**Product:** a palm-sized toy robot that drives itself along a line drawn by a child.

**Who it is for**
- Children from five up, bought as a gift from our web shop. It travels by parcel and must work straight from the box.
- The character is a round, penguin-like figure in yellow and black, with a dark face, two lit blue eyes and flipper arms that the child can pose.

**What it must do**
- Follow a black marker line 4 to 10 mm wide on white paper, through curves and right-angle corners, in room light.
- Run at 80 mm/s or more on a straight line with fresh cells.
- Run 1.7 hours on one set of ordinary shop-bought cells. Label rating: 6 V, 0.33 W running.
- Hold its arms wherever the child leaves them.

**Size and mass**
- No more than 95 mm high, 70 mm wide and 55 mm deep, arms hanging.
- Under 60 g with cells.

**What it must survive**
- A child leaning on the head with 50 N.
- A child prying an arm outward at the hand with 15 N.
- Being pushed along the table while switched on or off, the abuse we expect most.
- Five falls of 850 mm onto a hard floor, with the cells staying in.
- Cells put in backwards.
- Hair and carpet fluff.

**Safety and returns**
- EN 71, ASTM F963 and EN 62115.
- The cells can be reached only with a tool, and no fastener comes loose when the door is opened.
- Our returns desk must be able to open the toy, swap a faulty unit and close it again, with no soldering and no chance of plugging a lead into a harmful place.

**Volume**
- 200,000 a year.

The designer's answer:

**What a 45 g robot has to push**

Four things shape this toy: the cells, the drive, the view of the line and the child's hands. I aim for about 45 g, or 0.44 N. If drag is a fifth of the weight, each of two wheels of 7.25 mm radius needs 0.2 × 0.44 × 7.25 / 2 = 0.32 N mm. The motors can be tiny. The hard loads come from hands: 50 N on the head, 15 N on an arm, and wheels forced round against their gears.

The label asks for 6 V, so four alkaline cells in series. Four AAA cells weigh about 46 g and would use up most of the 60 g limit. Two lithium coins also give 6 V, but they sag badly at tens of milliamps. Four LR44 cells weigh 8 g and measure 11.6 × 5.4 mm each. I put them in two stacks of two behind a door in the back. They lie behind the axle, so the robot leans on a rear skid while the tyres carry most of the weight.

**Two wheels, and stopping one to steer**

One motor with a steered wheel needs a second actuator and a linkage. Two driven wheels 38.6 mm apart steer by stopping one, and the robot then pivots about it. The stopped wheel must hold, and this decides the gearing. A spur train turns backwards freely and would need three stages of 3.8 to 1. A single-start worm with a 0.94 mm lead on a 3 mm pitch diameter has a lead angle of 5.7 degrees, so it locks at any friction above 0.10; greased plastic can come near that, so its hold is to be tested. It also lets the motor lie lengthwise beside its twin.

Each 6 × 12 mm coreless motor drives a worm, an 18-tooth wheel, a 9-tooth pinion and a 27-tooth gear on the axle: 18 × 27 / 9 = 54 to 1. At 7,500 rpm the wheel turns at 139 rpm, and a 14.5 mm tyre gives 105 mm/s. With 35 % efficiency the wheel gets 0.06 × 54 × 0.35 = 1.1 N mm at the motor's rated torque and 2.5 N mm at stall, against the 0.32 needed. The module is 0.3, so the largest gear is 8.1 mm on its pitch circle. It dips into a trough in the chassis that clears the paper by at least 1.2 mm.

A locking worm has a price: when a child pushes the toy, something must give. Each hub therefore sits loose on its axle. An acetal clutch with three sprung noses drives it through twelve notches. I estimate that it clicks over at 13 N mm, five times the stall torque. At the tread that is 13 / 7.25 = 1.8 N. The gear teeth then see 13 / 4.05 = 3.2 N. The clutch figure still has to be tested.

The worm is acetal on a nylon wheel, the axle gear acetal on the nylon pinion. The axles are headed steel pins, stepped 1.5, 2 and 2.5 mm, so that gear and clutch are each pressed up to a shoulder. With 50 N on the head about 23.5 N reaches each wheel, 4.7 mm outside the middle of the outer bearing. That bends the 2 mm journal with 110 N mm. The step to the 1.5 mm gear seat beside it still takes 98 N mm, or about 300 MPa. The axle's 23MnB4 yields at about 640 when hardened to class 8.8, which it therefore needs. The same load lifts the gearbox cover by about 35 N a side, shared by two screws.

**Seeing a line 4 to 10 mm wide**

One receiver can tell that the line is lost, but not on which side. I use two phototransistors, 4.4 mm apart and 11 mm ahead of the axle, with their lenses a little over 4 mm above the paper. They look straight down from separate wells that keep out daylight. One infrared lamp behind them leans 35 degrees forward and lights the paper they see. It is pulsed, so that room light can be subtracted. While both read equally dark, both motors run; the wheel on the darker side stops. When both read white, the last turn goes on, so the robot circles back to the line.

A nub at the front ends 0.5 mm higher than the skid and stops the toy tipping forward. The tyres, stretched to 14.5 mm, lift the axle by 0.25 mm, so the nub stands about 1 mm above the paper.

**Power that survives tired cells**

The motors have a 3 V regulator and 18 ohm in series, which holds both stalled to 90 mA. The controller has its own regulator behind a diode and a capacitor, so a motor's start does not reset it. Weak cells slow the robot down. A slide switch, reached from underneath, cuts the plus lead. A Schottky diode blocks a whole set put in backwards, and a resettable fuse guards against a short.

A single cell put in backwards needs more. Such a set gives about 4.5 − 1.5 = 3 V instead of 6, or 4.8 − 1.3 = 3.5 V when three new cells meet a part-used one. A sound, part-used set also sinks to 3 V when the motors start, so the controller has to measure the cells before that, while it alone draws on them. Sound cells of 1.3 V then still give about 5.2 V. Below 4.2 V a transistor is to keep motors and eyes off, and the controller to sleep on less than 0.1 mA. The circuit so far lacks both the measuring input and this transistor; they must be added before release. A set that rests below 1.05 V a cell will then no longer start, which may shorten the run.

Eight thin wires end in four plugs on the main board. The eyes run on the switched 6 V, which would harm a 3 V motor. So the eye plug is from a different series at 1.5 mm pitch, the motors' are two-way at 1.25 mm and the cells' is three-way. Only the two motors share a plug, and swapping them does no electrical harm, though the robot then steers away from its line. The chassis is run once on white paper before it goes into the body.

**A body that opens for us and not for the child**

At 200,000 a year the body, trim and chassis are moulded in ABS. Walls are 1.4 mm with 0.7 degrees of draft, and the shells draw front and back from a seam across the middle. Snap hooks would save screws, but the returns desk could break them. Four tapping screws close the body and three the head, all driven from behind into blind bosses. The black collar panels and bumper are separate and glued in from inside, each with a flange behind the shell, so they cannot be picked out.

The chassis is trapped, not screwed. It lies on a ledge in both shells, and ribs stand 0.2 mm above its deck.

The neck is moulded in halves with the head. Its section is an oblong, 12.4 × 6.4 mm, so the head cannot turn and twist the eye wires. Its shoulder rests on a 0.8 mm ledge in the collar, about 24 mm², so 50 N gives 2.1 MPa, where ABS yields at about 40.

Motors in the arms would add drain for no asked function. Each arm has a 5.1 mm peg trapped between the shells, with an O-ring squeezed by 20 % as a brake. Prying at the hand bends the peg with 15 × 17.9 = 268 N mm, or 21 MPa, about half of what ABS bears. That is for a plain peg; the sharp corner drawn at its root can double it.

The battery door hooks in with a 7 mm wide tongue at one side and is held by an M1.6 screw at the other. Parents will open it many times, so the thread is a steel nut, not plastic. The screw has a 1.1 mm waist behind its thread and the door's hole is 1.3 mm, so it spins free and stays in the door. Two ribs in the door stop the cells in a fall.

**Putting it together**

Wheel, clutch and gear go on each axle, then axles, gears and motors drop into open seats in the chassis. The cover closes all seats at once, and the main board screws down through it. The eye board goes between face and visor, held by one screw, before the head is closed. Chassis, head and arms are laid in the front shell, the eyes and cells are plugged in, and the rear shell closes over them. Service runs the same way backwards.

**Against the brief**

- Size: met. 85 mm high of 95 allowed, 59.6 mm wide of 70 with arms hanging, 47.6 mm deep of 55.
- Mass: met on an estimate of about 45 g, against 60; to be weighed.
- Speed: met by calculation, 105 mm/s on fresh cells where 80 is asked. It falls as they tire.
- Line: curves to be tested over the whole width. Right-angle corners on lines of 4 to 6 mm are to be tested too. On wider lines, up to the full 10 mm, both receivers can leave the black together and the robot may turn the wrong way, so I count that as missed. Before release the robot needs one more receiver on each side, outside the widest line, to show which way the line turns off. Both inner receivers still read black when the robot is 5 − 2.2 = 2.8 mm off the middle of a 10 mm line, so the outer ones belong at least 5 + 2.8 = 7.8 mm out. There the switch is in the way on the left, and the front of the main board has to be laid out anew. Their paper lies 9.5 mm from the lamp's tip, against 5.8 mm for the inner two, and gets a fifth of the light at best; whether the one lamp lights it well enough is to be tested.
- Rating: met. About 40 mA at 6 V is 0.24 W, within the 0.33 W.
- Running time: to be tested. 1.7 hours take 68 mAh at 40 mA, or 94 at the label's 0.33 W, of the cells' nominal 150, but button cells give less at this drain. If they fall short, the drain must come down or the holder take larger cells.
- Head load: the axle, once hardened, and the neck hold by the sums above; the glued collar panels, the ribs over the deck, the deck itself and the cover's screws are in its path too and are to be tested.
- Arm load: not shown. The peg needs a radius at its root, and its stress worked out with it; its seat between the shells and the hand's glued joint are to be tested.
- Arms hold their pose: to be tested for feel. An arm of about 1 g asks almost nothing of the ring.
- Pushing: to be tested, since it rests on the clutch estimate.
- The parcel trip, falls and the three standards: to be tested.
- Straight from the box: the cells are fitted in assembly; whether the switch's detent keeps it off on the way belongs in the parcel test.
- Reversed cells: met for a whole set, by the diode. A single reversed cell would be charged by the other three with all that the toy draws, which the diode does not stop, and could burst in a child's hands. The cut-out at 4.2 V should leave it less than 0.1 mA, but until the circuit has it this hazard stays open; then to be tested for leaks and heat. Among three new cells, a reversed one that is flat below 4.8 − 4.2 = 0.6 V slips past the cut-out, so the holder must also be changed to give a reversed cell no contact, and that is to be tested too.
- Fluff: the cover and trough enclose the gears, but the wheel windows are open and hair can wind on the hubs. To be tested.
- Cell access: met, one screw that stays in the door.
- Repair: met for chassis, head and arms, which come out with a screwdriver; chassis and head unplug. The cell contacts unscrew from the rear shell with their leads on. That no plug enters a harmful socket has still to be tried with the real connectors.
- Volume: moulded, stamped and headed parts suit 200,000 a year. Cost has not been worked out.

The outer receivers needed before release are not in the model yet: it still has only the inner two.

design.py (build123d, millimetres) builds the pieces and their assembly, and ends with product, the parts list, where each made piece names the folder of its shop programs. Its other words: bodies: what moves as one, the first standing still; joins: how the copies of a body hold; joints: a tree, each at 0 in the pose drawn; holds_by: the pair that keeps a setting, or hand, or load; flexible: thin and springy; couples: gears, screws, belts and cables; rolls: how it runs on the floor; cables: drawn only; order: each copy with the way it comes from, and how far; show: about six seconds of the product at work; along: threaded on before the wire is fixed; yearly: how many are made in a year; spec: the ratings, loads, sizes and flows of such a product; turn: leaves its place by turning; lead: screwed in along its way; drives: what moves each axis. Part 1 of 2:

FILE: design.py
"""Line-following toy robot. It faces +y, its right side is +x, and its shells meet in the plane y = 0."""

import functools
import math
from collections import namedtuple
from itertools import accumulate

from build123d import *


REAR, FRONT = -1, 1
SIDES = (1, -1)  # right, left
UPWARD = (Align.CENTER, Align.CENTER, Align.MIN)
DOWNWARD = (Align.CENTER, Align.CENTER, Align.MAX)
WALL = 1.4  # shells
DRAFT = 0.7
LEAN = math.tan(math.radians(DRAFT))
GAP = 0.1  # between mouldings that lie in each other
REACH = 30  # far enough to pass through any shell
LIP_FROM, LIP_TO, LIP_HIGH = 0.85, 1.35, 0.6  # tongue along the seams, measured in from the skin

# Body: rows of height, half width, half depth
BODY = [(3, 23.4, 21.4), (4, 24.7, 22.7), (5.6, 25.6, 23.6), (8.5, 25.8, 23.8), (20, 24.4, 22.6), (32, 22.1, 20.1),
        (42, 19.4, 16.8), (48, 16.5, 14), (52, 12.6, 11), (54.6, 8.2, 7.3), (55.7, 4.6, 4.2), (56, 2.6, 2.4)]
BODY_FULL = {REAR: 2.55, FRONT: 2.35}  # 2 would be an ellipse
BULGE = [(3, 5.7, 10), (4.1, 7.4, 11.3), (5.4, 8.5, 12.1), (7.5, 9, 12.4), (11, 9, 12.4), (15, 8.8, 11.6),
         (18.4, 8.2, 9.8), (20.7, 7.1, 7.6), (22.2, 5.6, 5), (23, 3.8, 2.8)]
BULGE_X, BULGE_FULL, BULGE_BLEND = 18, 3.4, 3
SKIRT_Z = 3.8
LEDGE = (22.3, 20.2)  # opening under the body, half width and depth
LEDGE_Z = 4.95  # top of the ledge at the seam
BODY_SCREWS = [(12.3, 45.8, 45), (24.1, 10.5, -90)]  # x, z, and the way their rib points
BODY_PILOT = 9.1  # the body's long bosses are cored down to the wall, against sink
BODY_LIP = (23.5, 53)
HOLD_DOWN = {REAR: [(1.5, 17.5), (15, 13)], FRONT: [(18.8, 10.5)]}  # x and nose of the ribs over the chassis, beside skid and gearbox screws
BUMPER_RIBS, HOLD_HIGH, BUMPER_RIB_HIGH = [(1.5, 17.5)], 5, 3.2  # the same over the front nub, under the board

# Tapping screws 1.7 x 6 and their bosses
SCREW_D, SCREW_L, SCREW_HEAD, SCREW_HEAD_H = 1.7, 6, 3.2, 1.4
SHORT_SCREW_L, LONG_SCREW_L = 5, 8  # inside
WELL_D, WELL_FLOOR, TUBE_D = 3.4, 1.5, 5.3
CLEAR_D, PILOT_D, PILOT_DEEP, BOSS_D, RIB = 1.9, 1.35, 6.5, 3.8, 1

# Trim: half outlines as x, z
BACK_PANEL = [(7.7, 58), (7.7, 54.5), (7.4, 51.3), (6.4, 47.8), (4.7, 44.4), (2.5, 42), (0, 41.2)]
BACK_RECESS = [(3.7, 58), (3.7, 54), (3.7, 50.5), (3.5, 48.2), (2.3, 46.2), (0, 45.4)]
CHEST_PANEL = [(7.7, 58), (7.8, 52), (7.5, 45), (6.3, 37.5), (4.7, 31), (2.8, 26.3), (0, 24.5)]
BUMPER = [(0, 21.1), (2.6, 20), (6, 17.5), (11, 14.7), (15.2, 13.1), (16.7, 10.4), (15.3, 8.2), (11, 7.9), (5.5, 7.9), (0, 7.9)]
TRIM_DEEP, TRIM_FLANGE, TRIM_GAP = 2.6, 1, 0.05  # each panel has a flange behind the shell
RECESS_DEEP, RECESS_STEP = 1.4, 0.45
BACK_FLANGE_Z = 43.5

# Cell holder and door
CELL_D, CELL_H = 11.6, 5.4  # LR44, IEC 60086, at its longest; the shortest is 5
CELL_X, CELL_Z, CELL_Y = 6.4, 33.6, -12.9
POCKET_D, POCKET_Y, POCKET_WALL = 11.8, -1.8, 1.1  # a wall between the pockets keeps the cans apart
HOLDER_Y, HOLDER_WALL = POCKET_Y + POCKET_WALL, 1.3
MOUTH_SIGNS, FLOOR_SIGN_OFF, SIGN = {1: (12.2, 38.6), -1: (-11.2, 39.1)}, 3.7, (2, 0.6, 0.2)  # polarity, at both ends of each pocket
DOOR_X, DOOR_HIGH, DOOR_Y, DOOR_CORNER, DOOR_RIM = -12.5, 13, -13.1, 0.8, 1.1
DOOR_HOLE_D, DOOR_HOLE_Y, DOOR_HOLE_EDGE = 2.4, -18.2, 0.3
DOOR_RIB_Z, DOOR_END = 2.6, 1.7  # two ribs stop the cells in a fall, and brace the end wall that carries the tongue
TONGUE_Z, TONGUE_W, TONGUE_L, TONGUE_T, TONGUE_NOSE, TONGUE_ROOT = 31.7, 7, 1.8, 1.5, 0.4, 0.3  # it bears 115 N
CATCH_SLOT = 6.4  # the left pocket is open this wide beside the catch, where the mould's core passes
DOOR_PIVOT_Y, DOOR_SWING = -19.4, 8  # the door swings out about its left edge, which draws the tongue

# The door's screw is wound once through the door's hole. Its waist then lets it lift 2.2, and its thread leaves the nut after 1.3
DOOR_SCREW_X, DOOR_SEAT_Y = 15.1, -14.1
DOOR_SCREW_D, DOOR_PITCH, DOOR_SCREW_L, NUT_AF, NUT_H = 1.6, 0.35, 5, 3.2, 1.3
SHANK_D, SHANK_L, CAPTIVE_D = 1.1, 3.2, 1.3
FUNNEL_D, FUNNEL_DEEP = 3.6, 1.7  # leads the screw to the nut, and takes its thread while the door swings
NUT_Y = DOOR_SEAT_Y + DOOR_SCREW_L - NUT_H
NUT_GRIP, NUT_MOUTH, NUT_BOSS_D = 0.04, 3.5, 6
FINGER_W, FINGER_T, FINGER_GAP = 2.8, 0.9, 0.5  # a post of the front shell stands behind the nut and takes the driver's push

# Contacts: every crest bears on the cells' axis, with 1.8 N on the longest cells and 0.9 N on the shortest
STRIP_T, STRIP_W, STRIP_R, LEAF_TIP, LEAF_TIP_DOWN = 0.15, 3.6, 0.6, 0.8, 30
STRIP_SCREW_D, STRIP_SCREW_L, STRIP_HOLE, STRIP_PILOT = 1.4, 3, 1.5, 1.12
BRIDGE_Y, BRIDGE_FLAT, BRIDGE_FREE = -14.9, 1.9, 4  # its leaves are pressed back by so many degrees, 0.3
CONTACT_REACH, CONTACT_WAY, CONTACT_FLAT, CONTACT_FREE = 9.3, 38, 1.3, 11  # from its screw to the cells' axis; pressed back 1.5
CONTACT_TAG, CONTACT_TAIL, CONTACT_BOSS_D = 3, 4.4, 3.2  # from its screw to the lead's hole, and to its end

# Head and neck
HEAD_R, HEAD_H, HEAD_Z = 17.5, 14.4, 70.6
HEAD_SCREWS = [(0, 80, 90), (8.5, 64.5, -50)]
HORN_X, HORN_Z, HORN_LEAN, HORN_H, HORN_D, HORN_TIP, HORN_BLEND = 10.4, 83.7, 25, 2.6, 6.2, 0.6, 0.8
EAR_D, EAR_STUB, EAR_X, EAR_T = 10.4, 4.7, 16.6, 1.2
EAR_SEAM = 0.1  # the seam runs on over each ear as a hairline
NECK_W, NECK_L, NECK_STEP = 6.4, 12.4, 0.9
WAIST_Z, WAIST_H, NECK_FLANGE, NECK_WALL = 51.4, 1.4, 1.2, 1
FACE_Y, FACE_R = 6.8, 12.6
FACE_PAD, FACE_SLOT, FACE_SLOT_X = (19, 6.6), (6.6, 3.8), 5.3  # the pad backs the eye board behind both lamps; leads and plug pass its slots
FACE_SEAT_Y = FACE_Y - 1
VISOR_AHEAD = 0.4
VISOR_PEGS, PEG_D = [(6.5, 77.4), (-6.5, 77.4), (0, 63.4)], 2
EYE_X, EYE_D, EYE_H = 6.2, 5, 8.6
EYE_BOARD, EYE_BOARD_Y = (23.2, 7), 8.9  # the lamps end 0.4 behind the visor's apex
EYE_PADS = [(2.9, 0.9), (2.9, -0.9)]  # plus and minus

# Arms: rows of height from the shoulder, half width, half thickness
ARM = [(-14.2, 7.4, 2.7), (-7, 6.6, 2.45), (-1, 5.4, 2.2), (2.6, 4.3, 2), (4.5, 2.8, 1.5), (5.5, 0.9, 0.5)]
HAND = [(-19.6, 3.8, 0.5), (-19.1, 5.3, 1.4), (-17.9, 6.6, 2.2), (-16, 7.25, 2.6), ARM[0]]
ARM_CORE = [(ARM[0][0], 6.2, 1.65), (-2.6, 4.5, 1.1)]
ARM_FULL, SPIGOT = 3, 2
SHOULDER_X, SHOULDER_Z, SHOULDER_TILT = 21.9, 41.8, 19
SWING = {1: 37, -1: 27}  # forward from hanging
SHOULDER_D, SHOULDER_PLAY, SHOULDER_IN, SHOULDER_FLANGE_D, SHOULDER_FLANGE, SHOULDER_PAD = 5.1, 0.2, 5, 7.6, 1.6, 4.4
PEG_CORE_D, PEG_CORE_X = 2, 0.8
RING_BORE, RING_CORD, GLAND_D, GLAND_L = 5, 1, 6.7, 1.2  # the shells squeeze a greased O-ring on each peg by 20 %, which holds the arm

# Wheels and gearing: worm, 18 teeth, 9 teeth, 27 teeth give 54 to 1
WHEEL_D, WHEEL_W, WHEEL_X, RIM_D, TYRE_EDGE, TYRE_GRIP = 14, 3, 17.8, 11, 0.6, 0.6
AXLE_Z = WHEEL_D / 2
AXLE_D, JOURNAL_D, HUB_SEAT_D, AXLE_HEAD = 1.5, 2, 2.5, (3.8, 0.6)  # gear and clutch are each pressed up to a step
AXLE_X, HUB_SEAT_X, AXLE_HEAD_X, AXLE_GRIP, HUB_D = 4, 18.3, 20.25, 0.02, 3.4
PIN_D, PIN_L, PLAY, FLOAT = 1, 10, 0.12, 0.1
MODULE, WORM_WHEEL_TEETH, PINION_TEETH, GEAR_TEETH, SHIFT, BACKLASH = 0.3, 18, 9, 27, 0.35, 0.03
WORM_D, WORM_L, WORM_OFF, WORM_THIN, WORM_GRIP = 3, 4.5, 0.8, 0.06, 0.015
WORM_LEAD = math.pi * MODULE
WORM_WHEEL_W, GEAR_W, GEAR_OFF, GEAR_HUB_L = 2, 2.6, 0.3, 4.2
PIN_LEAN = 35  # the compound gear stands over the axle, leaning back by this
GEAR_CENTRES = MODULE * (PINION_TEETH + GEAR_TEETH) / 2
PIN_Y = -GEAR_CENTRES * math.sin(math.radians(PIN_LEAN))
PIN_Z = AXLE_Z + GEAR_CENTRES * math.cos(math.radians(PIN_LEAN))
MOTOR_D, MOTOR_L, MOTOR_SHAFT, MOTOR_OUT, MOTOR_NOSE = 6, 12, 0.8, 4, 2.2
MOTOR_X, MOTOR_Y, MOTOR_Z = 9, -6.5, PIN_Z + (MODULE * WORM_WHEEL_TEETH + WORM_D) / 2
RATIO = WORM_WHEEL_TEETH * GEAR_TEETH / PINION_TEETH

# Slip clutch: the noses of three sprung arms drive each hub by its notches. A wheel that is forced lifts them 0.3,
# and clicks over at about 13 N mm: five times the drive's peak, and a quarter of what the teeth bear
CLUTCH_ARMS, CLUTCH_R, CLUTCH_ARM, CLUTCH_SPOKE, CLUTCH_BOSS_D = 3, 3.6, (1.2, 0.8), 1.4, 3.6
NOSE_AT, ARM_END, NOSE_TIP, NOSE_H, NOSE_FLANK = 74, 87, 0.25, 0.38, 40  # the angles count from the spoke
NOTCHES, HUB_WEB = 12, 1.3

PLATE, PLATE_Z, THIN = (23.7, 21.7), 5.2, 1.2
DECK_Z = PLATE_Z + THIN
WHEEL_WINDOW = 15.6  # for the tyre as its hub stretches it, 14.5 across
ROOM_X, ROOM_Y, END_WALL, TROUGH_R = (5.6, 13.6), (MOTOR_Y, 4.9), 2, 4.7
ROOF_Z = MOTOR_Z + 3.2
STEP_Y = (-1.5, -4.9)
CRADLE_Y, COVER_PIN_X, COVER_PIN_D = -15, 3.2, 1.4
COVER_SCREW, BOARD_SCREW = (15, -9.7), (14.1, 10.4)  # on each side, behind and before the axle's outer seat; the front one also holds the board
LUG_T, BOSS_Z = 2.2, 1.6
PAD, PAD_Y, PAD_SQUEEZE = (3, 4, 1.5), -11.3, 0.5  # foam that presses each motor into its cradle
PAD_Z = MOTOR_Z + MOTOR_D / 2 + PAD[2] - PAD_SQUEEZE
SKID_Y, SKID_R = -16.2, 2.8
NUB_Y, NUB_R, NUB_Z = 18, 1.8, 0.5
SENSOR_X, SENSOR_Y, SENSOR_Z, SENSOR_D, SENSOR_H, SHROUD_Z = 2.2, 11, 8.2, 3, 5.2, 3.6  # both receivers look down on the line
EMITTER_Z, EMITTER_TILT, EMITTER_KNEE = 8.4, 35, 0.9  # it leans forward, and lights the paper under the receivers
EMITTER_Y = SENSOR_Y - EMITTER_Z * math.tan(math.radians(EMITTER_TILT))
EMITTER_PAD_Y = EMITTER_Y - EMITTER_KNEE * math.sin(math.radians(EMITTER_TILT))
BOARD_POSTS, BOARD_POST_D = [(5.4, 14.4), (-5.4, 14.4), (0, -3)], 2  # they take the push on the plugs
LEAD_PITCH, LEAD, LEAD_HOLE = 2.54, 0.5, 0.9

# Main board and switch
BOARD_T, BOARD_Z = 0.8, 10.1
BOARD = [(3.2, -7.2), (3.2, 6.6), (16.3, 6.6), (16.3, 15.8), (10, 19.6)]  # right half
BOARD_HOLES = [(s * BOARD_SCREW[0], BOARD_SCREW[1]) for s in SIDES]
WIRE_D, WIRE_HOLE = 0.6, 0.7
Series = namedtuple("Series", "pitch pin hole tail off wide high mated")  # off: from the row of pins to the body's middle
PICOBLADE = Series(pitch=1.25, pin=0.32, hole=0.5, tail=2.3, off=0.45, wide=3.2, high=4.2, mated=5.7)  # Molex PicoBlade 53047 and 51021
ZH = Series(pitch=1.5, pin=0.5, hole=0.73, tail=2.7, off=-0.45, wide=3.5, high=4.5, mated=5.6)  # JST ZH B2B-ZR and ZHR-2, so that no motor's plug fits the eyes' 6 V
SOCKETS = {"cells": (8.1, 16.3, PICOBLADE, 3), "eyes": (-7.5, 17.6, ZH, 2),
           "right motor": (7.6, 8.4, PICOBLADE, 2), "left motor": (-7.6, 8.4, PICOBLADE, 2)}  # x, y, series, ways
PLUG_ENDS, SOCKET_WALL, SOCKET_DEEP, PIN_SUNK = 3, 0.5, 2.5, 0.5
SWITCH_AT, SWITCH, SWITCH_PITCH = (-11.4, 14.5), (8.5, 3.7, 3.5), 2.5
LEVER, LEVER_TRAVEL = (2, 1.5, 3), 2


# ---------------------------------------------------------------- forms

def facing(side, y=0.0):
    """A sketch plane across the robot at y, which looks toward that side; its second coordinate is the height."""
    return Plane((0, y, 0), x_dir=(-side, 0, 0), z_dir=(0, side, 0))


def both(places):
    """Places on the right, with their mirror images."""
    return [q for x, z, way in places for q in ([(x, z, way), (-x, z, 180 - way)] if x else [(x, z, way)])]


def smooth(points, closed=False):
    return Edge.make_spline([Vector(p) for p in points], periodic=closed, parameters=[float(k) for k in range(len(points) + closed)])


def oval(z, a, b, full, start=90):
    """A level section, 2a wide and 2b deep, fuller than an ellipse."""
    ways = [(math.cos(t), math.sin(t)) for t in (math.radians(start + 15 * k) for k in range(24))]
    radii = [(abs(c) ** full + abs(s) ** full) ** (-1 / full) for c, s in ways]
    return Face(Wire([smooth([(a * r * c, b * r * s, z) for r, (c, s) in zip(radii, ways)], closed=True)]))


def stations(rows, count, wall=0.0):
    """Rows at even steps along a curve through the given ones, set in by the wall."""
    run = [0.0, *accumulate(math.dist(p, q) for p, q in zip(rows, rows[1:]))]
    curve, out = Edge.make_spline([Vector(r) for r in rows], parameters=run), []
    for k in range(count):
        (z, a, b), (dz, da, db) = curve @ (k / (count - 1)), curve % (k / (count - 1))
        side, back = math.atan2(-da, dz), math.atan2(-db, dz)
        out.append((z - wall * math.sin(side), a - wall * math.cos(side), b - wall * (1 - math.sin(side) * math.sin(back)) / math.cos(back)))
    if wall > 2:  # too deep to follow the rounded hem: straight down there
        out = [r for r in out[4:] if r[0] > 8]
        out = [(out[0][0] - 2 * k, *out[0][1:]) for k in (2, 1)] + out
    return out


def sculpt(rows, full, start=90):
    with BuildPart() as form:
        loft([oval(*row, full, start) for row in rows])
    return form.part


@functools.cache
def bell(side, wall=0.0):
    """The body without its bulges, as that side of the seam has it."""
    return sculpt(stations(BODY, 38, wall), BODY_FULL[side], -90 * side)


@functools.cache
def bulges(wall=0.0):
    right = Pos(BULGE_X, 0, 0) * sculpt(stations(BULGE, 18, wall), BULGE_FULL, 180)
    return [right, Rot(0, 0, 180) * right]


@functools.cache
def egg(wall=0.0):
    with BuildPart() as form:
        Sphere(1, rotation=(90, 0, -90))
        scale(by=(HEAD_R - wall, HEAD_R - wall, HEAD_H - wall), about=(0, 0, 0))
    return Pos(0, 0, HEAD_Z) * form.part


@functools.cache
def beyond_seam(side):
    """All that lies on the other side of the seam."""
    with BuildPart() as space:
        with BuildSketch(facing(-side)):
            with Locations((0, 45)):
                Rectangle(140, 170)
        extrude(amount=60)
    return space.part


def sloping(side, z):
    """A level at z on the seam that rises toward that side by the draft."""
    return Plane((0, 0, z), x_dir=(1, 0, 0), z_dir=(0, -side * LEAN, 1))


def trim_outline(half, grow, plane):
    """A panel's outline from its right half, grown all round; one that starts off the middle is closed straight across."""
    closed = half[0][0] == 0
    points = [Vector(p) for p in half + [(-x, z) for x, z in half[-2:0 if closed else None:-1]]]
    n = len(points)
    ways = [(points[(k + 1) % n if closed else min(k + 1, n - 1)] - points[k - 1 if closed else max(k - 1, 0)]).normalized() for k in range(n)]
    moved = [p + Vector(-w.Y, w.X) * grow for p, w in zip(points, ways)]
    run = [0.0, *accumulate((q - p).length for p, q in zip(points, points[1:] + points[:closed]))]
    edges = [Edge.make_spline(moved, periodic=closed, parameters=run)] + ([] if closed else [Edge.make_line(moved[-1], moved[0])])
    return plane * Face(Wire(edges))


def trim_prism(half, side, grow=0.0, at=14.0, draft=1):
    """That outline drawn through the shell, true to size at the depth `at`, and widening toward the seam."""
    with BuildPart() as prism:
        loft([trim_outline(half, grow + draft * (at - y) * LEAN, facing(side, side * y)) for y in (-2, REACH)], ruled=True)
    return prism.part


def spindle(d, length, widen=1):
    """A round pin or hole along z with draft: d across at z = 0."""
    return Solid.make_cone(d / 2, d / 2 + widen * length * LEAN, length)


def block(xs, ys, z0, z1, widen=-1):
    """A box with draft, of the given size at z1; widen = -1 makes it larger at z0, 1 smaller."""
    with BuildPart() as box:
        for z, grow in ((z0, -widen * abs(z1 - z0) * LEAN), (z1, 0)):
            with BuildSketch(Plane.XY.offset(z)):
                with Locations((sum(xs) / 2, sum(ys) / 2)):
                    Rectangle(abs(xs[1] - xs[0]) + 2 * grow, abs(ys[1] - ys[0]) + 2 * grow)
        loft(ruled=True)
    return box.part


def bosses(side, screws, deep=PILOT_DEEP):
    """Screw tubes of a rear shell or bosses of a front one, each tied to the wall by a rib, with their holes."""
    with BuildPart() as posts:
        for x, z, way in both(screws):
            down = way % 360 == 270  # a rib that points down stops over the chassis
            with Locations(facing(side).location * Pos(x, z, -1) * Rot(0, 0, way)):
                add(spindle(TUBE_D if side == REAR else BOSS_D, REACH))
                add(block((0, z - DECK_Z - GAP - 0.15 if down else 7), (-RIB / 2, RIB / 2), 14 if down else 22, 0))
        split(bisect_by=facing(side), keep=Keep.TOP)
        with Locations(*[facing(side).location * Pos(x, z, -0.1) for x, z, _ in both(screws)]):
            if side == FRONT:
                add(spindle(PILOT_D + 0.05, deep, -0.75), mode=Mode.SUBTRACT)
                Cone(CLEAR_D / 2 + 0.1, PILOT_D / 2 - 0.1, 0.5, align=UPWARD, mode=Mode.SUBTRACT)
            else:
                Cylinder(CLEAR_D / 2, WELL_FLOOR + 0.6, align=UPWARD, mode=Mode.SUBTRACT)
    return posts.part


def wells(screws):
    return [facing(REAR, -WELL_FLOOR).location * Pos(x, z) * spindle(WELL_D, REACH, 0.75) for x, z, _ in both(screws)]


def hold_downs(side, places, high):
    """Pairs of ribs that the chassis slides under, each with a lead-in at its nose."""
    with BuildPart() as ribs:
        for x, nose, s in [(*place, s) for place in places for s in SIDES]:
            for y, grow, lift in ((nose, 0, 0.4), (nose + 0.7, LEAN, 0), (nose + 9, 9 * LEAN, 0)):
                with BuildSketch(facing(side, side * y)):
                    with Locations((s * x, DECK_Z + 2 * GAP + lift - grow)):
                        Rectangle(RIB + 2 * grow, high - lift + 2 * grow, align=(Align.CENTER, Align.MIN))
            loft(ruled=True)
    return ribs.part


def shoulder(side):
    """The frame of a hanging arm: x is the axis of its peg and points outward."""
    return Rot(0, 0, 90 - 90 * side) * Pos(SHOULDER_X, 0, SHOULDER_Z) * Rot(0, -SHOULDER_TILT, 0)


# ---------------------------------------------------------------- body shells

def body_lip(grow):
    """The tongue on the rear shell's seam; grown, the groove in the front shell."""
    outer, inner = ([(a, z) for z, a, _ in stations(BODY, 38, wall) if BODY_LIP[0] - 3 < z < BODY_LIP[1] + 1] for wall in (LIP_FROM - grow, LIP_TO + 2 * grow))
    with BuildPart() as lip:
        with BuildSketch(facing(FRONT, -0.3)):
            with BuildLine():
                Spline(*outer)
                Spline(*inner)
                Line(outer[0], inner[0])
                Line(outer[-1], inner[-1])
            make_face()
            with Locations((9.6 - grow, BODY_LIP[0] - grow)):
                Rectangle(REACH, REACH + 10, align=Align.MIN, mode=Mode.INTERSECT)
            mirror(about=Plane.YZ)
        extrude(amount=0.3 + LIP_HIGH + grow, dir=(0, 1, 0))
    return lip.part


def door_frame(grow, y=DOOR_Y, draft=1):
    """The door's outline, drawn outward from y; it runs out of the body on the right."""
    with BuildPart() as frame:
        with BuildSketch(facing(REAR, y)):
            with Locations((DOOR_X - grow, CELL_Z)):
                RectangleRounded(45, DOOR_HIGH + 2 * grow, max(DOOR_CORNER + grow, 0.3), align=(Align.MIN, Align.CENTER))
        extrude(amount=12, taper=-draft * DRAFT)
    return frame.part


@functools.cache
def body_skin(side):
    with BuildPart() as skin:
        add(bell(side))
        add(bulges())
        split(bisect_by=sloping(side, SKIRT_Z), keep=Keep.TOP)
        fillet(skin.edges().filter_by(lambda e: BULGE[4][0] < e.bounding_box().max.Z < BULGE[-1][0]), BULGE_BLEND)
    return skin.part


@functools.cache
def body_room(side):
    """The hollow that both shells have, with bosses, shoulder pads, the ledge and the ribs that trap the chassis."""
    with BuildPart() as room:
        add(bell(side, WALL))
        add(bulges(WALL))
        split(bisect_by=sloping(side, LEDGE_Z), keep=Keep.TOP)
        extrude(oval(0, *LEDGE, BODY_FULL[side], -90 * side), amount=DECK_Z, dir=(0, 0, 1))
        add(bosses(side, BODY_SCREWS, BODY_PILOT), mode=Mode.SUBTRACT)
        for arm in SIDES:
            add(shoulder(arm) * Rot(-90 * side * arm, 0, 0) * block((-SHOULDER_IN, 0), (-SHOULDER_PAD, SHOULDER_PAD), 14, -1), mode=Mode.SUBTRACT)
        add(hold_downs(side, HOLD_DOWN[side], HOLD_HIGH), mode=Mode.SUBTRACT)
        add(trim_prism(BACK_PANEL if side == REAR else CHEST_PANEL, side, GAP))
    return room.part


def shoulder_bores():
    with BuildPart() as bore:
        Cylinder((SHOULDER_D + SHOULDER_PLAY) / 2, SHOULDER_IN, align=UPWARD)
        with Locations((0, 0, SHOULDER_IN - GLAND_L)):
            Cylinder(GLAND_D / 2, GLAND_L + 1, align=UPWARD)
    return [shoulder(arm) * Rot(0, -90, 0) * bore.part for arm in SIDES]


def on_contact(side):
    """The frame of a cell contact, on the back of the holder at its screw: x points at the cells' axis, z at the cells."""
    return facing(REAR, HOLDER_Y).location * Pos(side * CELL_X, CELL_Z) * Rot(0, 0, CONTACT_WAY + 90 - 90 * side) * Pos(-CONTACT_REACH, 0)


def sign(pole, x, y, z):
    """A plus or a minus, sunk in a face that looks to the rear."""
    long, wide, deep = SIGN
    with BuildPart() as mark:
        with BuildSketch(facing(REAR, y)):
            with Locations((x, z)):
                Rectangle(long, wide)
                if pole > 0:
                    Rectangle(wide, long)
        extrude(amount=deep, both=True)
    return mark.part


@functools.cache
def rear_shell_outside():
    with BuildPart() as outside:
        add(body_skin(REAR))
        add(wells(BODY_SCREWS), mode=Mode.SUBTRACT)
        add(door_frame(GAP), mode=Mode.SUBTRACT)
        with Locations(*[facing(REAR, POCKET_Y).location * Pos(s * CELL_X, CELL_Z) for s in SIDES]):
            add(spindle(POCKET_D, 14), mode=Mode.SUBTRACT)
        with Locations(facing(REAR, DOOR_Y).location * Pos(DOOR_SCREW_X, CELL_Z)):
            Cone(CLEAR_D / 2, FUNNEL_D / 2, FUNNEL_DEEP, align=DOWNWARD, mode=Mode.SUBTRACT)
        for s, (x, z) in MOUTH_SIGNS.items():
            add([sign(s, x, DOOR_Y, z), sign(-s, *(on_contact(s) * Pos(CONTACT_REACH + FLOOR_SIGN_OFF, 0, POCKET_WALL)).position)], mode=Mode.SUBTRACT)
    return outside.part


def door_catch():
    """The room for the door's tongue, and the way that the mould's core takes to it."""
    roof, end, span = DOOR_Y - TONGUE_T - GAP, DOOR_X - TONGUE_L - 2 * GAP, TONGUE_W + 2 * GAP
    with BuildPart() as catch:
        add(facing(REAR, roof).location * block((end, DOOR_X + GAP), (TONGUE_Z - span / 2, TONGUE_Z + span / 2), -16, 0))
        chamfer(catch.edges().group_by(Axis.Y)[0].sort_by(Axis.X)[0], TONGUE_NOSE)
        with Locations((DOOR_X - GAP, roof, TONGUE_Z)):
            Box(1.5 * TONGUE_ROOT, 1.5 * TONGUE_ROOT, span, rotation=(0, 0, 45))
        add(facing(REAR, DOOR_Y - GAP).location * block((DOOR_X - HOLDER_WALL - 3 * GAP, DOOR_X + 1.3), (CELL_Z - CATCH_SLOT / 2, CELL_Z + CATCH_SLOT / 2), -15, 0))
    return catch.part


def nut_pocket():
    """The nut is pressed in from inside, against a wall that takes the screw's pull."""
    with BuildPart() as pocket:
        for y, flats in ((0, NUT_AF - NUT_GRIP), (NUT_H, NUT_AF - NUT_GRIP), (2 * NUT_H, NUT_MOUTH), (12, NUT_MOUTH + 0.2)):
            with BuildSketch(facing(FRONT, NUT_Y + y)):
                with Locations((-DOOR_SCREW_X, CELL_Z)):
                    RegularPolygon(flats / 2, 6, major_radius=False, rotation=30)
        loft(ruled=True)
        with Locations(facing(REAR, NUT_Y).location * Pos(DOOR_SCREW_X, CELL_Z)):
            Cylinder(CLEAR_D / 2, NUT_Y - DOOR_Y - FUNNEL_DEEP, align=UPWARD)
    return pocket.part


def contact_window():
    """Lets a contact's leaf through the pocket's floor, on a ramp that starts at its bend; with the pilot for its screw."""
    start, end, ramp = CONTACT_FLAT, CONTACT_REACH + 1.8, 2.6
    with BuildPart() as window:
        with BuildSketch(Plane.XZ):
            Polygon((start, -1), (end, -1), (end, POCKET_WALL + 0.3), (start + ramp, POCKET_WALL + 0.3), (start, 0), align=None)
        extrude(amount=STRIP_W / 2 + 3 * GAP, both=True)
        Cylinder(STRIP_PILOT / 2, STRIP_SCREW_L + 2, align=UPWARD)
        Cone(STRIP_HOLE / 2, STRIP_PILOT / 2 - GAP, 0.3, align=UPWARD)
    return window.part


@functools.cache
def rear_shell_room():
    with BuildPart() as holder:
        add(door_frame(GAP + HOLDER_WALL, DOOR_Y + HOLDER_WALL))
        with Locations(*[facing(REAR, HOLDER_Y).location * Pos(s * CELL_X, CELL_Z) for s in SIDES]):
            add(spindle(POCKET_D + 2 * POCKET_WALL, 14))
        add(facing(REAR, HOLDER_Y).location * block((-3, 3), (CELL_Z - 5.4, CELL_Z + 5.4), 14, 0))
        for s in SIDES:  # a boss for each contact, and a fence that keeps it in line
            add(on_contact(s) * spindle(CONTACT_BOSS_D, 14))
            add(on_contact(s) * block((-2, CONTACT_FLAT - GAP), (STRIP_W / 2 + GAP, STRIP_W / 2 + GAP + RIB), 0.3, -0.6))
        add(facing(REAR, NUT_Y + 2 * NUT_H).location * Pos(DOOR_SCREW_X, CELL_Z) * spindle(NUT_BOSS_D, 5))
        add(trim_prism(BACK_PANEL, REAR, GAP + 0.02), mode=Mode.SUBTRACT)
    with BuildPart() as room:
        add(body_room(REAR))
        add(beyond_seam(REAR))
        add(holder.part, mode=Mode.SUBTRACT)
        add(body_lip(0), mode=Mode.SUBTRACT)
        add(shoulder_bores())
        add([on_contact(s) * contact_window() for s in SIDES])
        add([door_catch(), nut_pocket()])
    return room.part


def make_rear_shell():
    with BuildPart() as shell:
        add(rear_shell_outside())
        add(rear_shell_room(), mode=Mode.SUBTRACT)
    return shell.part


def nut_finger():
    """A post of cross section that reaches over the seam into the nut's pocket; a web ties it to the side wall."""
    tip = NUT_Y + NUT_H + FINGER_GAP
    wide, thin = (-FINGER_W / 2, FINGER_W / 2), (-FINGER_T / 2, FINGER_T / 2)
    with BuildPart() as finger:
        add([block(wide, thin, REACH, 0), block(thin, wide, REACH, 0)])
        add(block((-8, 0), (thin[0] + tip * LEAN, thin[1] - tip * LEAN), REACH, LIP_HIGH + 2 * GAP - tip))
    return facing(FRONT, tip).location * Pos(-DOOR_SCREW_X, CELL_Z) * finger.part


@functools.cache
def front_shell_room():
    with BuildPart() as room:
        add(body_room(FRONT))
        add(trim_prism(BUMPER, FRONT, GAP, 22) & Pos(0, 12, 0) * beyond_seam(REAR))
        add(beyond_seam(FRONT))
        add(nut_finger(), mode=Mode.SUBTRACT)
        add(body_lip(GAP))
        add(shoulder_bores())
    return room.part


def make_front_shell():
    with BuildPart() as shell:
        add(body_skin(FRONT))
        add(front_shell_room(), mode=Mode.SUBTRACT)
    return shell.part


# ---------------------------------------------------------------- trim

def neck_section(z, less=0.0):
    with BuildSketch(Plane.XY.offset(z)) as plan:
        SlotOverall(NECK_L - 2 * less, NECK_W - 2 * less, rotation=90)
    return plan.sketch


@functools.cache
def panel_outside(side):
    """A collar panel and the flange that lies behind the shell, before they are hollowed."""
    half = BACK_PANEL if side == REAR else CHEST_PANEL
    with BuildPart() as flange:
        add(bell(side, WALL + TRIM_GAP))
        add(trim_prism(half, side, TRIM_FLANGE), mode=Mode.INTERSECT)
        if side == REAR:
            split(bisect_by=sloping(side, BACK_FLANGE_Z), keep=Keep.TOP)
    with BuildPart() as outside:
        add(bell(side))
        add(trim_prism(half, side), mode=Mode.INTERSECT)
        if side == REAR:
            add(trim_prism(BACK_RECESS, side, 0, 8, -1) - bell(side, RECESS_DEEP), mode=Mode.SUBTRACT)
            add(trim_prism(BACK_RECESS, side, RECESS_STEP, 8, -1) - bell(side, RECESS_STEP), mode=Mode.SUBTRACT)
        add(flange.part)
    return outside.part


@functools.cache
def panel_room(side):
    """The hollow behind a collar panel, with half the socket that traps the neck's waist."""
    with BuildPart() as room:
        add(bell(side, TRIM_DEEP))
        if side == FRONT:
            add(bell(side, WALL + TRIM_GAP) & trim_prism(CHEST_PANEL, side, -THIN))
        add(facing(side).location * block((-4.4, 4.4), (WAIST_Z + GAP, 57), 12, -1), mode=Mode.SUBTRACT)
        extrude(neck_section(WAIST_Z - 1, NECK_STEP - GAP), amount=3)
        extrude(neck_section(WAIST_Z + WAIST_H, -GAP), amount=5)
        add(beyond_seam(side))
    return room.part


def make_back_panel():
    with BuildPart() as panel:
        add(panel_outside(REAR))
        add(panel_room(REAR), mode=Mode.SUBTRACT)
    return panel.part


def make_chest_panel():
    with BuildPart() as panel:
        add(panel_outside(FRONT))
        add(panel_room(FRONT), mode=Mode.SUBTRACT)
    return panel.part


def make_bumper():
    ribs = hold_downs(FRONT, BUMPER_RIBS, BUMPER_RIB_HIGH)
    with BuildPart() as bumper:
        add(bell(FRONT))
        add(trim_prism(BUMPER, FRONT, 0, 22), mode=Mode.INTERSECT)
        add(bell(FRONT, WALL + TRIM_GAP) & trim_prism(BUMPER, FRONT, TRIM_FLANGE, 22))
        add(bell(FRONT, TRIM_DEEP), mode=Mode.SUBTRACT)
        add((bell(FRONT, WALL) & trim_prism(BUMPER, FRONT, -THIN, 22)) - ribs, mode=Mode.SUBTRACT)
        add(ribs & bell(FRONT, TRIM_DEEP - 0.4))
    return bumper.part


# ---------------------------------------------------------------- door, contacts, cells

@functools.cache
def door_outside():
    with BuildPart() as outside:
        add(bell(REAR))
        add(door_frame(0, draft=-0.75), mode=Mode.INTERSECT)
        with BuildSketch(Plane.XY.offset(TONGUE_Z)) as tongue:
            with Locations((DOOR_X + TRIM_GAP, DOOR_Y)):
                Rectangle(TONGUE_L + TRIM_GAP, TONGUE_T, align=(Align.MAX, Align.MAX))
                Rectangle(0.5, TONGUE_T + 2 * TONGUE_ROOT, align=(Align.MIN, Align.MAX))
            nose, root = tongue.vertices().group_by(Axis.Y)[1].sort_by(Axis.X)
            chamfer(nose, TONGUE_NOSE)
            fillet(tongue.vertices().sort_by_distance(root)[0], TONGUE_ROOT)
        extrude(amount=TONGUE_W / 2, both=True)
        with Locations(facing(REAR, DOOR_SEAT_Y).location * Pos(DOOR_SCREW_X, CELL_Z)):
            add(spindle(WELL_D + 0.1, 6), mode=Mode.SUBTRACT)
        with Locations(facing(REAR, DOOR_HOLE_Y).location * Pos(0, CELL_Z)):
            add(spindle(DOOR_HOLE_D, 4), mode=Mode.SUBTRACT)
        fillet(outside.edges(Select.LAST).filter_by(GeomType.BSPLINE), DOOR_HOLE_EDGE)
    return outside.part


@functools.cache
def door_room():
    with BuildPart() as room:
        add(bell(REAR, WALL))
        add(Pos(DOOR_END - DOOR_RIM, 0, 0) * door_frame(-DOOR_RIM, DOOR_Y + 1, -1), mode=Mode.INTERSECT)
        for s in SIDES:
            add(facing(REAR, DOOR_Y).location * Pos(0, CELL_Z + s * DOOR_RIB_Z) * block((DOOR_X, DOOR_SCREW_X), (-RIB / 2, RIB / 2), 8, -1), mode=Mode.SUBTRACT)
        with Locations(facing(REAR, DOOR_Y + 2).location * Pos(DOOR_SCREW_X, CELL_Z)):
            add(spindle(2 * DOOR_RIB_Z + RIB + 0.4, 10), mode=Mode.SUBTRACT)
        with Locations(facing(REAR, BRIDGE_Y).location * Pos(0, CELL_Z)):
            add(block((-BRIDGE_FLAT, BRIDGE_FLAT), (-DOOR_RIB_Z, DOOR_RIB_Z), 6, 0), mode=Mode.SUBTRACT)
            with Locations((0, 0, -0.5)):
                Cylinder(STRIP_PILOT / 2, BRIDGE_Y - DOOR_HOLE_Y + 0.8, align=UPWARD)
        add(Pos(0, DOOR_Y, 0) * beyond_seam(REAR))
        with Locations(facing(REAR, DOOR_Y + 0.5).location * Pos(DOOR_SCREW_X, CELL_Z)):
            Cylinder(CAPTIVE_D / 2, 2, align=UPWARD)
    return room.part


def make_door():
    with BuildPart() as door:
        add(door_outside())
        add(door_room(), mode=Mode.SUBTRACT)
    return door.part


def strip_face(run, start):
    """The edge view of contact strip whose middle line starts along +x: straight lengths, each followed by a bend."""
    with BuildSketch(Plane.XZ) as view:
        with BuildLine():
            ends = []
            for off in (-STRIP_T / 2, STRIP_T / 2):
                first = at = Vector(start) + Vector(0, off)
                way = 0.0
                for length, angle in run:
                    along = Vector(1, 0).rotate(Axis.Z, way)
                    at = Line(at, at + along * length) @ 1
                    if angle:
                        at = JernArc(at, along, STRIP_R + STRIP_T / 2 - math.copysign(1, angle) * off, angle) @ 1
                    way += angle
                ends.append((first, at))
            Line(ends[0][0], ends[1][0])
            Line(ends[0][1], ends[1][1])
        make_face()
    return view.sketch


def leaf_run(flat, reach, rise):
    """The lengths and bends of a leaf that is flat so far, and whose crest then stands `reach` further on and `rise` higher."""
    bends, up = 2 * STRIP_R + STRIP_T, rise - 2 * STRIP_R - STRIP_T
    centres = math.hypot(reach, up)
    angle = math.degrees(math.atan2(up, reach) + math.asin(bends / centres))
    return [(flat, angle), (math.sqrt(centres ** 2 - bends ** 2), -angle - LEAF_TIP_DOWN), (LEAF_TIP, 0)]


BRIDGE_RUN = leaf_run(BRIDGE_FLAT, CELL_X - BRIDGE_FLAT, CELL_Y - BRIDGE_Y - STRIP_T)
CONTACT_RUN = leaf_run(CONTACT_TAIL + CONTACT_FLAT, CONTACT_REACH - CONTACT_FLAT, HOLDER_Y - CELL_Y - 2 * CELL_H)


def make_bridge():
    """Joins the two stacks of cells in series. It lies on z = 0, and its leaves rise."""
    with BuildPart() as bridge:
        extrude(strip_face(BRIDGE_RUN, (0, STRIP_T / 2)), amount=STRIP_W / 2, both=True)
        mirror(about=Plane.YZ)
        Hole(STRIP_HOLE / 2)
    return bridge.part


def make_contact():
    """Screwed to the back of the holder, z = 0, with its lead already soldered on. Its leaf rises through the pocket's floor."""
    with BuildPart() as contact:
        extrude(strip_face(CONTACT_RUN, (-CONTACT_TAIL, -STRIP_T / 2)), amount=STRIP_W / 2, both=True)
        Hole(STRIP_HOLE / 2)
        with Locations((-CONTACT_TAG, 0)):
            Hole(WIRE_HOLE / 2)
    return contact.part


def make_cell():
    """LR44: the can, plus, stands on z = 0."""
    with BuildPart() as cell:
        Cylinder(CELL_D / 2, CELL_H - 0.4, align=UPWARD)
        fillet(cell.edges().filter_by(GeomType.CIRCLE), 0.4)
        Cylinder(4.4, CELL_H, align=UPWARD)
    return cell.part


# ---------------------------------------------------------------- head

@functools.cache
def face_space(grow=0.0):
    """What lies in front of the dished face, on which the visor sits."""
    r, centre = FACE_R + grow, FACE_Y + FACE_R
    dy, dz = r * math.cos(math.radians(68)), r * math.sin(math.radians(68))
    with BuildPart() as space:
        with BuildSketch(Plane.YZ):
            with Locations((centre, HEAD_Z)):
                Circle(r)
                with Locations((-dy, 0)):
                    Rectangle(60, 2 * dz + 80, align=(Align.MIN, Align.CENTER))
        extrude(amount=60, both=True)
    return space.part


def head_lip(grow):
    with BuildPart() as lip:
        with BuildSketch(facing(FRONT, -0.3)):
            with Locations((0, HEAD_Z)):
                Ellipse(HEAD_R - LIP_FROM + grow, HEAD_H - LIP_FROM + grow)
                Ellipse(HEAD_R - LIP_TO - 2 * grow, HEAD_H - LIP_TO - 2 * grow, mode=Mode.SUBTRACT)
                Rectangle(28.4 + 2 * grow, REACH, mode=Mode.INTERSECT)  # it stops short of the ears
                Rectangle(9 - 2 * grow, REACH, align=(Align.CENTER, Align.MAX), mode=Mode.SUBTRACT)  # and of the neck
        extrude(amount=0.3 + LIP_HIGH + grow)
    return lip.part


def between_ears(side, x):
    """The space between the flats that the ear rings lie on."""
    return facing(side).location * block((-x + REACH * LEAN, x - REACH * LEAN), (40, 100), -REACH, REACH)


def ear_seam():
    """A V along x, in the top of an ear that stands on z = 0."""
    return Pos(0, 0, EAR_T) * Rot(45, 0, 0) * Solid.make_box(EAR_D, 1, 1, Plane((-EAR_D / 2, -EAR_SEAM / 2 ** 0.5, -EAR_SEAM / 2 ** 0.5)))


@functools.cache
def head_outside(side):
    with BuildPart() as outside:
        add(egg())
        add(between_ears(side, EAR_X), mode=Mode.INTERSECT)
        if side == REAR:  # the ears' stubs are whole on this shell, so that their rings come away with it
            with Locations((0, 0, HEAD_Z)):
                Cylinder(EAR_STUB / 2, 2 * (EAR_X + EAR_T), rotation=(0, 90, 0))
            chamfer(outside.edges().filter_by(GeomType.CIRCLE).filter_by(lambda e: abs(e.center().X) > EAR_X + 0.8), 0.15)
            add([on_shaft(s, EAR_X, 0, HEAD_Z) * ear_seam() for s in SIDES], mode=Mode.SUBTRACT)
        with BuildPart(mode=Mode.PRIVATE) as horn:
            Cone(HORN_D / 2, HORN_TIP / 2, HORN_H, align=DOWNWARD)
            fillet(horn.edges().sort_by(Axis.Z)[-1], 0.3)
        with Locations(*[Location((s * HORN_X, 0, HORN_Z), (0, s * HORN_LEAN, -90 * side)) for s in SIDES]):
            add(horn.part)
        fillet(outside.edges(Select.NEW).filter_by(GeomType.BSPLINE), HORN_BLEND)
        extrude(neck_section(WAIST_Z + WAIST_H), amount=5.5)
        extrude(neck_section(WAIST_Z, NECK_STEP), amount=WAIST_H)
        extrude(neck_section(WAIST_Z), amount=-NECK_FLANGE)
        if side == REAR:
            add(wells(HEAD_SCREWS), mode=Mode.SUBTRACT)
        else:
            add(face_space(), mode=Mode.SUBTRACT)
            add(facing(FRONT, FACE_Y - 0.3).location * Pos(0, HEAD_Z) * block(*[(-size / 2, size / 2) for size in FACE_PAD], 0, EYE_BOARD_Y - BOARD_T - FACE_Y + 0.3))
    return outside.part


@functools.cache
def head_room(side):
    with BuildPart() as room:
        add(egg(WALL))
        add(between_ears(side, EAR_X - THIN), mode=Mode.INTERSECT)
        if side == FRONT:
            add(face_space(THIN), mode=Mode.SUBTRACT)
            with BuildSketch(facing(FRONT, FACE_Y - 2)):
                with Locations(*[(s * FACE_SLOT_X, HEAD_Z) for s in SIDES]):
                    RectangleRounded(*FACE_SLOT, 0.5)
                with Locations((0, HEAD_Z)):
                    Circle(CLEAR_D / 2)
                with Locations(*VISOR_PEGS):
                    Circle((PEG_D + GAP) / 2)
            extrude(amount=6)
            with Locations(facing(REAR, FACE_SEAT_Y).location * Pos(0, HEAD_Z)):  # one screw holds visor and eye board to the face
                Box(2 * FACE_SLOT_X, FACE_SLOT[1], 1, align=UPWARD)
        add(bosses(side, HEAD_SCREWS), mode=Mode.SUBTRACT)
        extrude(neck_section(WAIST_Z - 2, NECK_STEP + NECK_WALL), amount=11)
        add(beyond_seam(side))
        add(head_lip(0 if side == REAR else GAP), mode=Mode.SUBTRACT if side == REAR else Mode.ADD)
        if side == REAR:
            add(head_outside(REAR) - between_ears(REAR, EAR_X + GAP), mode=Mode.SUBTRACT)
    return room.part


def make_rear_head():
    with BuildPart() as shell:
        add(head_outside(REAR))
        add(head_room(REAR), mode=Mode.SUBTRACT)
    return shell.part


def make_front_head():
    with BuildPart() as shell:
        add(head_outside(FRONT))
        add(head_room(FRONT), mode=Mode.SUBTRACT)
    return shell.part


def visor_egg(wall):
    return Pos(0, VISOR_AHEAD, 0) * egg(wall)


def make_visor():
    with BuildPart() as posts:
        with Locations(facing(FRONT, EYE_BOARD_Y).location * Pos(0, HEAD_Z)):
            add(spindle(BOSS_D, 12))
            add(spindle(PILOT_D + 0.05, HEAD_R + VISOR_AHEAD - WALL - EYE_BOARD_Y, -0.75), mode=Mode.SUBTRACT)
        with Locations(*[facing(FRONT, FACE_Y).location * Pos(x, z) for x, z in VISOR_PEGS]):
            Cone(PEG_D / 2 - 0.3, PEG_D / 2 - 0.02, 0.3, align=DOWNWARD)
            add(spindle(PEG_D - 0.04, 12, 0.75))
        add(visor_egg(WALL / 2), mode=Mode.INTERSECT)
    with BuildPart() as visor:
        add(visor_egg(0))
        add(face_space(), mode=Mode.INTERSECT)
        add(visor_egg(WALL), mode=Mode.SUBTRACT)
        add(posts.part)
        with Locations(*[facing(FRONT, 12).location * Pos(s * EYE_X, HEAD_Z) for s in SIDES]):
            Cylinder(EYE_D / 2 + GAP, 10, align=UPWARD, mode=Mode.SUBTRACT)
    return visor.part


def make_ear_ring():
    with BuildPart() as ring:
        Cone(EAR_D / 2, EAR_D / 2 - 0.1, EAR_T, align=UPWARD)
        fillet(ring.edges().sort_by(Axis.Z)[-1], 0.8)
        Hole((EAR_STUB + 1.5 * GAP) / 2)
        add(ear_seam(), mode=Mode.SUBTRACT)
    return ring.part


def make_eye_board():
    with BuildPart() as board:
        with BuildSketch():
            RectangleRounded(*EYE_BOARD, 1)
        extrude(amount=BOARD_T)
        Hole(CLEAR_D / 2)
        with Locations(*[(s * EYE_X + t * LEAD_PITCH / 2, 0) for s in SIDES for t in SIDES]):
            Hole(LEAD_HOLE / 2)
        with Locations(*EYE_PADS):
            Hole(WIRE_HOLE / 2)
    return board.part


def make_lamp(d, high, leads):
    """A leaded lamp or phototransistor: its flange stands on z = 0, its leads are clipped."""
    with BuildPart() as lamp:
        Cylinder(d / 2, high - d / 2, align=UPWARD)
        with Locations((0, 0, high - d / 2)):
            Sphere(d / 2, arc_size1=0, align=UPWARD)
        Cylinder(d / 2 + 0.4, 1, align=UPWARD)
        with GridLocations(LEAD_PITCH, 0, 2, 1):
            Box(LEAD, LEAD, leads, align=DOWNWARD)
    return lamp.part


def make_eye():
    return make_lamp(EYE_D, EYE_H, BOARD_T + 1)


def make_emitter():
    """Its leads are bent in a jig, so that it leans on the board."""
    with BuildPart() as emitter:
        add(make_lamp(SENSOR_D, SENSOR_H, EMITTER_KNEE + GAP))
        with Locations(*[Location((s * LEAD_PITCH / 2, 0, -EMITTER_KNEE), (-EMITTER_TILT, 0, 0)) for s in SIDES]):
            Box(LEAD, LEAD, BOARD_Z + BOARD_T - EMITTER_Z, align=DOWNWARD)
    return emitter.part


def make_receiver():
    return make_lamp(SENSOR_D, SENSOR_H, BOARD_Z + BOARD_T - SENSOR_Z)


# ---------------------------------------------------------------- arms

def across(rows):
    """An arm's rows as sections: its thickness lies along x."""
    return [(z, thick, wide) for z, wide, thick in rows]


def arm_core(z0, z1, less=0.0):
    """The tapering hollow of an arm between two heights."""
    (za, *low), (zb, *high) = ARM_CORE
    return sculpt(across([(z, *(p + (q - p) * (z - za) / (zb - za) - less for p, q in zip(low, high))) for z in (z0, z1)]), ARM_FULL)


def peg_core(length=9):
    return Plane((PEG_CORE_X, 0, 0), z_dir=(-1, 0, 0)).location * spindle(PEG_CORE_D, length)

def make_arm():
    with BuildPart() as arm:
        add(sculpt(across(stations(ARM, 18)), ARM_FULL, 0))
        with BuildSketch(Plane.XY):  # the peg, and the flange that keeps it in the shells
            with Locations((-SHOULDER_IN - GAP, 0)):
                Rectangle(SHOULDER_IN - 1.4, SHOULDER_D / 2, align=Align.MIN)
                Rectangle(SHOULDER_FLANGE, SHOULDER_FLANGE_D / 2, align=(Align.MAX, Align.MIN))
        revolve(axis=Axis.X)
        add([arm_core(ARM_CORE[0][0] - 1, ARM_CORE[1][0]), peg_core()], mode=Mode.SUBTRACT)
    return arm.part


def make_friction_ring():
    with BuildPart() as ring:
        Torus((RING_BORE + RING_CORD) / 2, RING_CORD / 2)
    return ring.part


def make_hand():
    """Closes the cored arm."""
    wrist = ARM[0][0]
    with BuildPart() as hand:
        add(sculpt(across(stations(HAND, 10)), ARM_FULL, 0))
        add(arm_core(wrist - 0.5, wrist + SPIGOT, TRIM_GAP))
        add(sculpt(across([(wrist - 3.6, 4.4, 0.5), (wrist + SPIGOT + 1, 4.6, 0.57)]), ARM_FULL), mode=Mode.SUBTRACT)
    return hand.part


# ---------------------------------------------------------------- gears and wheels

def teeth(count, shift=0.0, addendum=1.0, z=0.0):
    """Involute teeth of 20 degrees; the first points along x."""
    pressure = math.radians(20)
    pitch = MODULE * count / 2
    base, tip, root = pitch * math.cos(pressure), pitch + MODULE * (addendum + shift), pitch + MODULE * (shift - 1.25)
    involute = lambda r: math.tan(a := math.acos(min(base / r, 1))) - a
    half = (MODULE * (math.pi / 2 + 2 * shift * math.tan(pressure)) - BACKLASH) / (2 * pitch) + involute(pitch)
    start = max(base, root)
    with BuildSketch(Plane.XY.offset(z)) as outline:
        with BuildLine():
            for k in range(count):
                def on(r, s, k=k):
                    return Vector(r, 0).rotate(Axis.Z, math.degrees(2 * math.pi * k / count + s * (half - involute(r))))
                for s in SIDES:
                    ThreePointArc(on(start, s), on(start + 0.45 * (tip - start), s), on(tip, s))
                    if start > root:
                        Line(on(root, s), on(start, s))
                Line(on(tip, -1), on(tip, 1))
                Line(on(root, 1), on(root, -1, k + 1))
        make_face()
    return outline.sketch


def make_compound_gear():
    """Worm wheel and pinion in one; z = 0 is the middle of the wheel."""
    with BuildPart() as gear:
        extrude(teeth(WORM_WHEEL_TEETH), amount=WORM_WHEEL_W / 2, both=True)
        extrude(teeth(PINION_TEETH, SHIFT, 0.9), amount=ROOM_X[1] - MOTOR_X - FLOAT, dir=(0, 0, 1))
        Cone(1.4, 1.45, MOTOR_X - ROOM_X[0] - FLOAT, align=DOWNWARD)
        Hole((PIN_D + PLAY) / 2)
    return gear.part


def make_axle_gear():
    """Its hub's thrust face is z = 0."""
    with BuildPart() as gear:
        extrude(teeth(GEAR_TEETH, -SHIFT, z=-GEAR_OFF), amount=GEAR_W, dir=(0, 0, -1))
        Cylinder(HUB_D / 2, GEAR_HUB_L, align=DOWNWARD)
        Hole((AXLE_D - AXLE_GRIP) / 2)
        chamfer(gear.edges().filter_by(GeomType.CIRCLE).group_by(Axis.Z)[-1].sort_by(SortBy.RADIUS)[0], 0.1)
    return gear.part


def make_worm():
    """One start, right-handed. The motor's shaft enters at z = 0 and bottoms in the bore; a groove lies toward +x over the worm wheel."""
    tip, root, flank = WORM_D / 2 + MODULE, WORM_D / 2 - 1.25 * MODULE, math.tan(math.radians(20))
    half = lambda r: WORM_LEAD / 4 + WORM_THIN / 2 + (r - WORM_D / 2) * flank
    first = (PIN_Y - MOTOR_Y - WORM_OFF) % WORM_LEAD - 2 * WORM_LEAD
    with BuildPart() as turn:
        with BuildLine():
            path = Helix(WORM_LEAD, WORM_LEAD, WORM_D / 2)
        with BuildSketch(Plane.XZ):
            Polygon((root, -half(root)), (tip + 0.05, -half(tip + 0.05)), (tip + 0.05, half(tip + 0.05)), (root, half(root)), align=None)
        sweep(path=path, is_frenet=True)
    with BuildPart() as worm:
        Cylinder(tip, WORM_L, align=UPWARD, rotation=(0, 0, 45))
        for k in range(8):
            add(Pos(0, 0, first + k * WORM_LEAD) * turn.part, mode=Mode.SUBTRACT)
        Cylinder((MOTOR_SHAFT - WORM_GRIP) / 2, MOTOR_OUT - WORM_OFF, align=UPWARD, mode=Mode.SUBTRACT)
        Cone(MOTOR_SHAFT / 2 + 0.15, MOTOR_SHAFT / 2 - 0.1, 0.3, align=UPWARD, mode=Mode.SUBTRACT)
    return worm.part


GEAR_X = ROOM_X[1] - FLOAT
CLUTCH_X = ROOM_X[1] + END_WALL + 1.5 * GAP + FLOAT


def nose(tip, high, long):
    """A clutch nose, or the notch for it: a ridge along x on z = 0, at the radius of the clutch's arms."""
    foot = tip + 2 * high / math.tan(math.radians(NOSE_FLANK))
    with BuildPart() as ridge:
        with BuildSketch(Plane.YZ.offset(CLUTCH_R)):
            Polygon((-foot / 2, 0), (foot / 2, 0), (tip / 2, high), (-tip / 2, high), align=None)
        extrude(amount=long / 2, both=True)
    return ridge.part


def make_clutch():
    """z = 0 is the face that meets the axle's step; the boss's other end is the axle's outer thrust face."""
    wide, thick = CLUTCH_ARM
    with BuildPart() as arm:
        with BuildSketch(Plane.XZ):
            with Locations((CLUTCH_R, 0)):
                Rectangle(wide, thick, align=(Align.CENTER, Align.MAX))
        revolve(axis=Axis.Z, revolution_arc=ARM_END)
        Box(CLUTCH_R + wide, CLUTCH_SPOKE, thick, align=(Align.MIN, Align.CENTER, Align.MAX))
        fillet(arm.edges().filter_by(Axis.Z).sort_by_distance((CLUTCH_R - wide / 2, CLUTCH_SPOKE / 2, -thick / 2))[0], 0.3)
        add(Rot(0, 0, NOSE_AT) * nose(NOSE_TIP, NOSE_H, wide - 2 * GAP))
        Cylinder(CLUTCH_R + wide / 2, 4 * thick, mode=Mode.INTERSECT)
    with BuildPart() as clutch:
        Cone(CLUTCH_BOSS_D / 2 - 0.03, CLUTCH_BOSS_D / 2, HUB_SEAT_X - CLUTCH_X, align=DOWNWARD)
        with PolarLocations(0, CLUTCH_ARMS, -NOSE_AT):
            add(arm.part)
        Hole((JOURNAL_D - AXLE_GRIP) / 2)
        chamfer(clutch.edges().filter_by(GeomType.CIRCLE).filter_by(lambda e: abs(e.radius - JOURNAL_D / 2) < AXLE_GRIP), 0.1)
    return clutch.part


def make_hub():
    """z = 0 is the tyre's inner face. The hub sits loose on the axle, between the clutch and the axle's head."""
    web, end = HUB_SEAT_X + FLOAT / 2 - WHEEL_X, AXLE_HEAD_X - FLOAT / 2 - WHEEL_X
    bore, boss, rim = (HUB_SEAT_D + PLAY) / 2, AXLE_HEAD[0] / 2 + 0.3, RIM_D / 2
    with BuildPart() as hub:
        with BuildSketch(Plane.XZ):
            Polygon((bore, web), (rim - 1, web), (rim - 0.95, -0.9), (rim + 0.6, -0.9), (rim + 0.6, 0), (rim, 0), (rim, WHEEL_W - 0.3), (rim - 0.3, WHEEL_W),
                    (rim - 1, WHEEL_W), (rim - 1.05, web + HUB_WEB), (boss + 0.05, web + HUB_WEB), (boss, end), (bore + 0.2, end), (bore, end - 0.2), align=None)
        revolve(axis=Axis.Z)
        with Locations((0, 0, web)), PolarLocations(0, NOTCHES):
            add(nose(NOSE_TIP + 0.03, NOSE_H - 0.03, CLUTCH_ARM[0] + 3 * GAP), mode=Mode.SUBTRACT)
    return hub.part


def make_tyre():
    """Drawn with its bore as moulded; the hub stretches it by 6 %."""
    with BuildPart() as tyre:
        Cylinder(WHEEL_D / 2, WHEEL_W, align=UPWARD)
        fillet(tyre.edges().filter_by(GeomType.CIRCLE), TYRE_EDGE)
        Hole((RIM_D - TYRE_GRIP) / 2)
    return tyre.part


# Half the axle's outline, as radius and distance from its inner end: gear seat, journal and clutch seat, hub seat, head
AXLE_OUTLINE = [(r, x - AXLE_X) for r, x in (
    (0, AXLE_X), (AXLE_D / 2 - 0.15, AXLE_X), (AXLE_D / 2, AXLE_X + 0.3), (AXLE_D / 2, GEAR_X), (JOURNAL_D / 2, GEAR_X), (JOURNAL_D / 2, HUB_SEAT_X),
    (HUB_SEAT_D / 2, HUB_SEAT_X), (HUB_SEAT_D / 2, AXLE_HEAD_X), (AXLE_HEAD[0] / 2, AXLE_HEAD_X), (AXLE_HEAD[0] / 2, AXLE_HEAD_X + AXLE_HEAD[1] - 0.2),
    (AXLE_HEAD[0] / 2 - 0.2, AXLE_HEAD_X + AXLE_HEAD[1]), (0, AXLE_HEAD_X + AXLE_HEAD[1]))]


def make_axle():
    with BuildPart() as axle:
        with BuildSketch(Plane.XZ):
            Polygon(*AXLE_OUTLINE, align=None)
        revolve(axis=Axis.Z)
    return axle.part
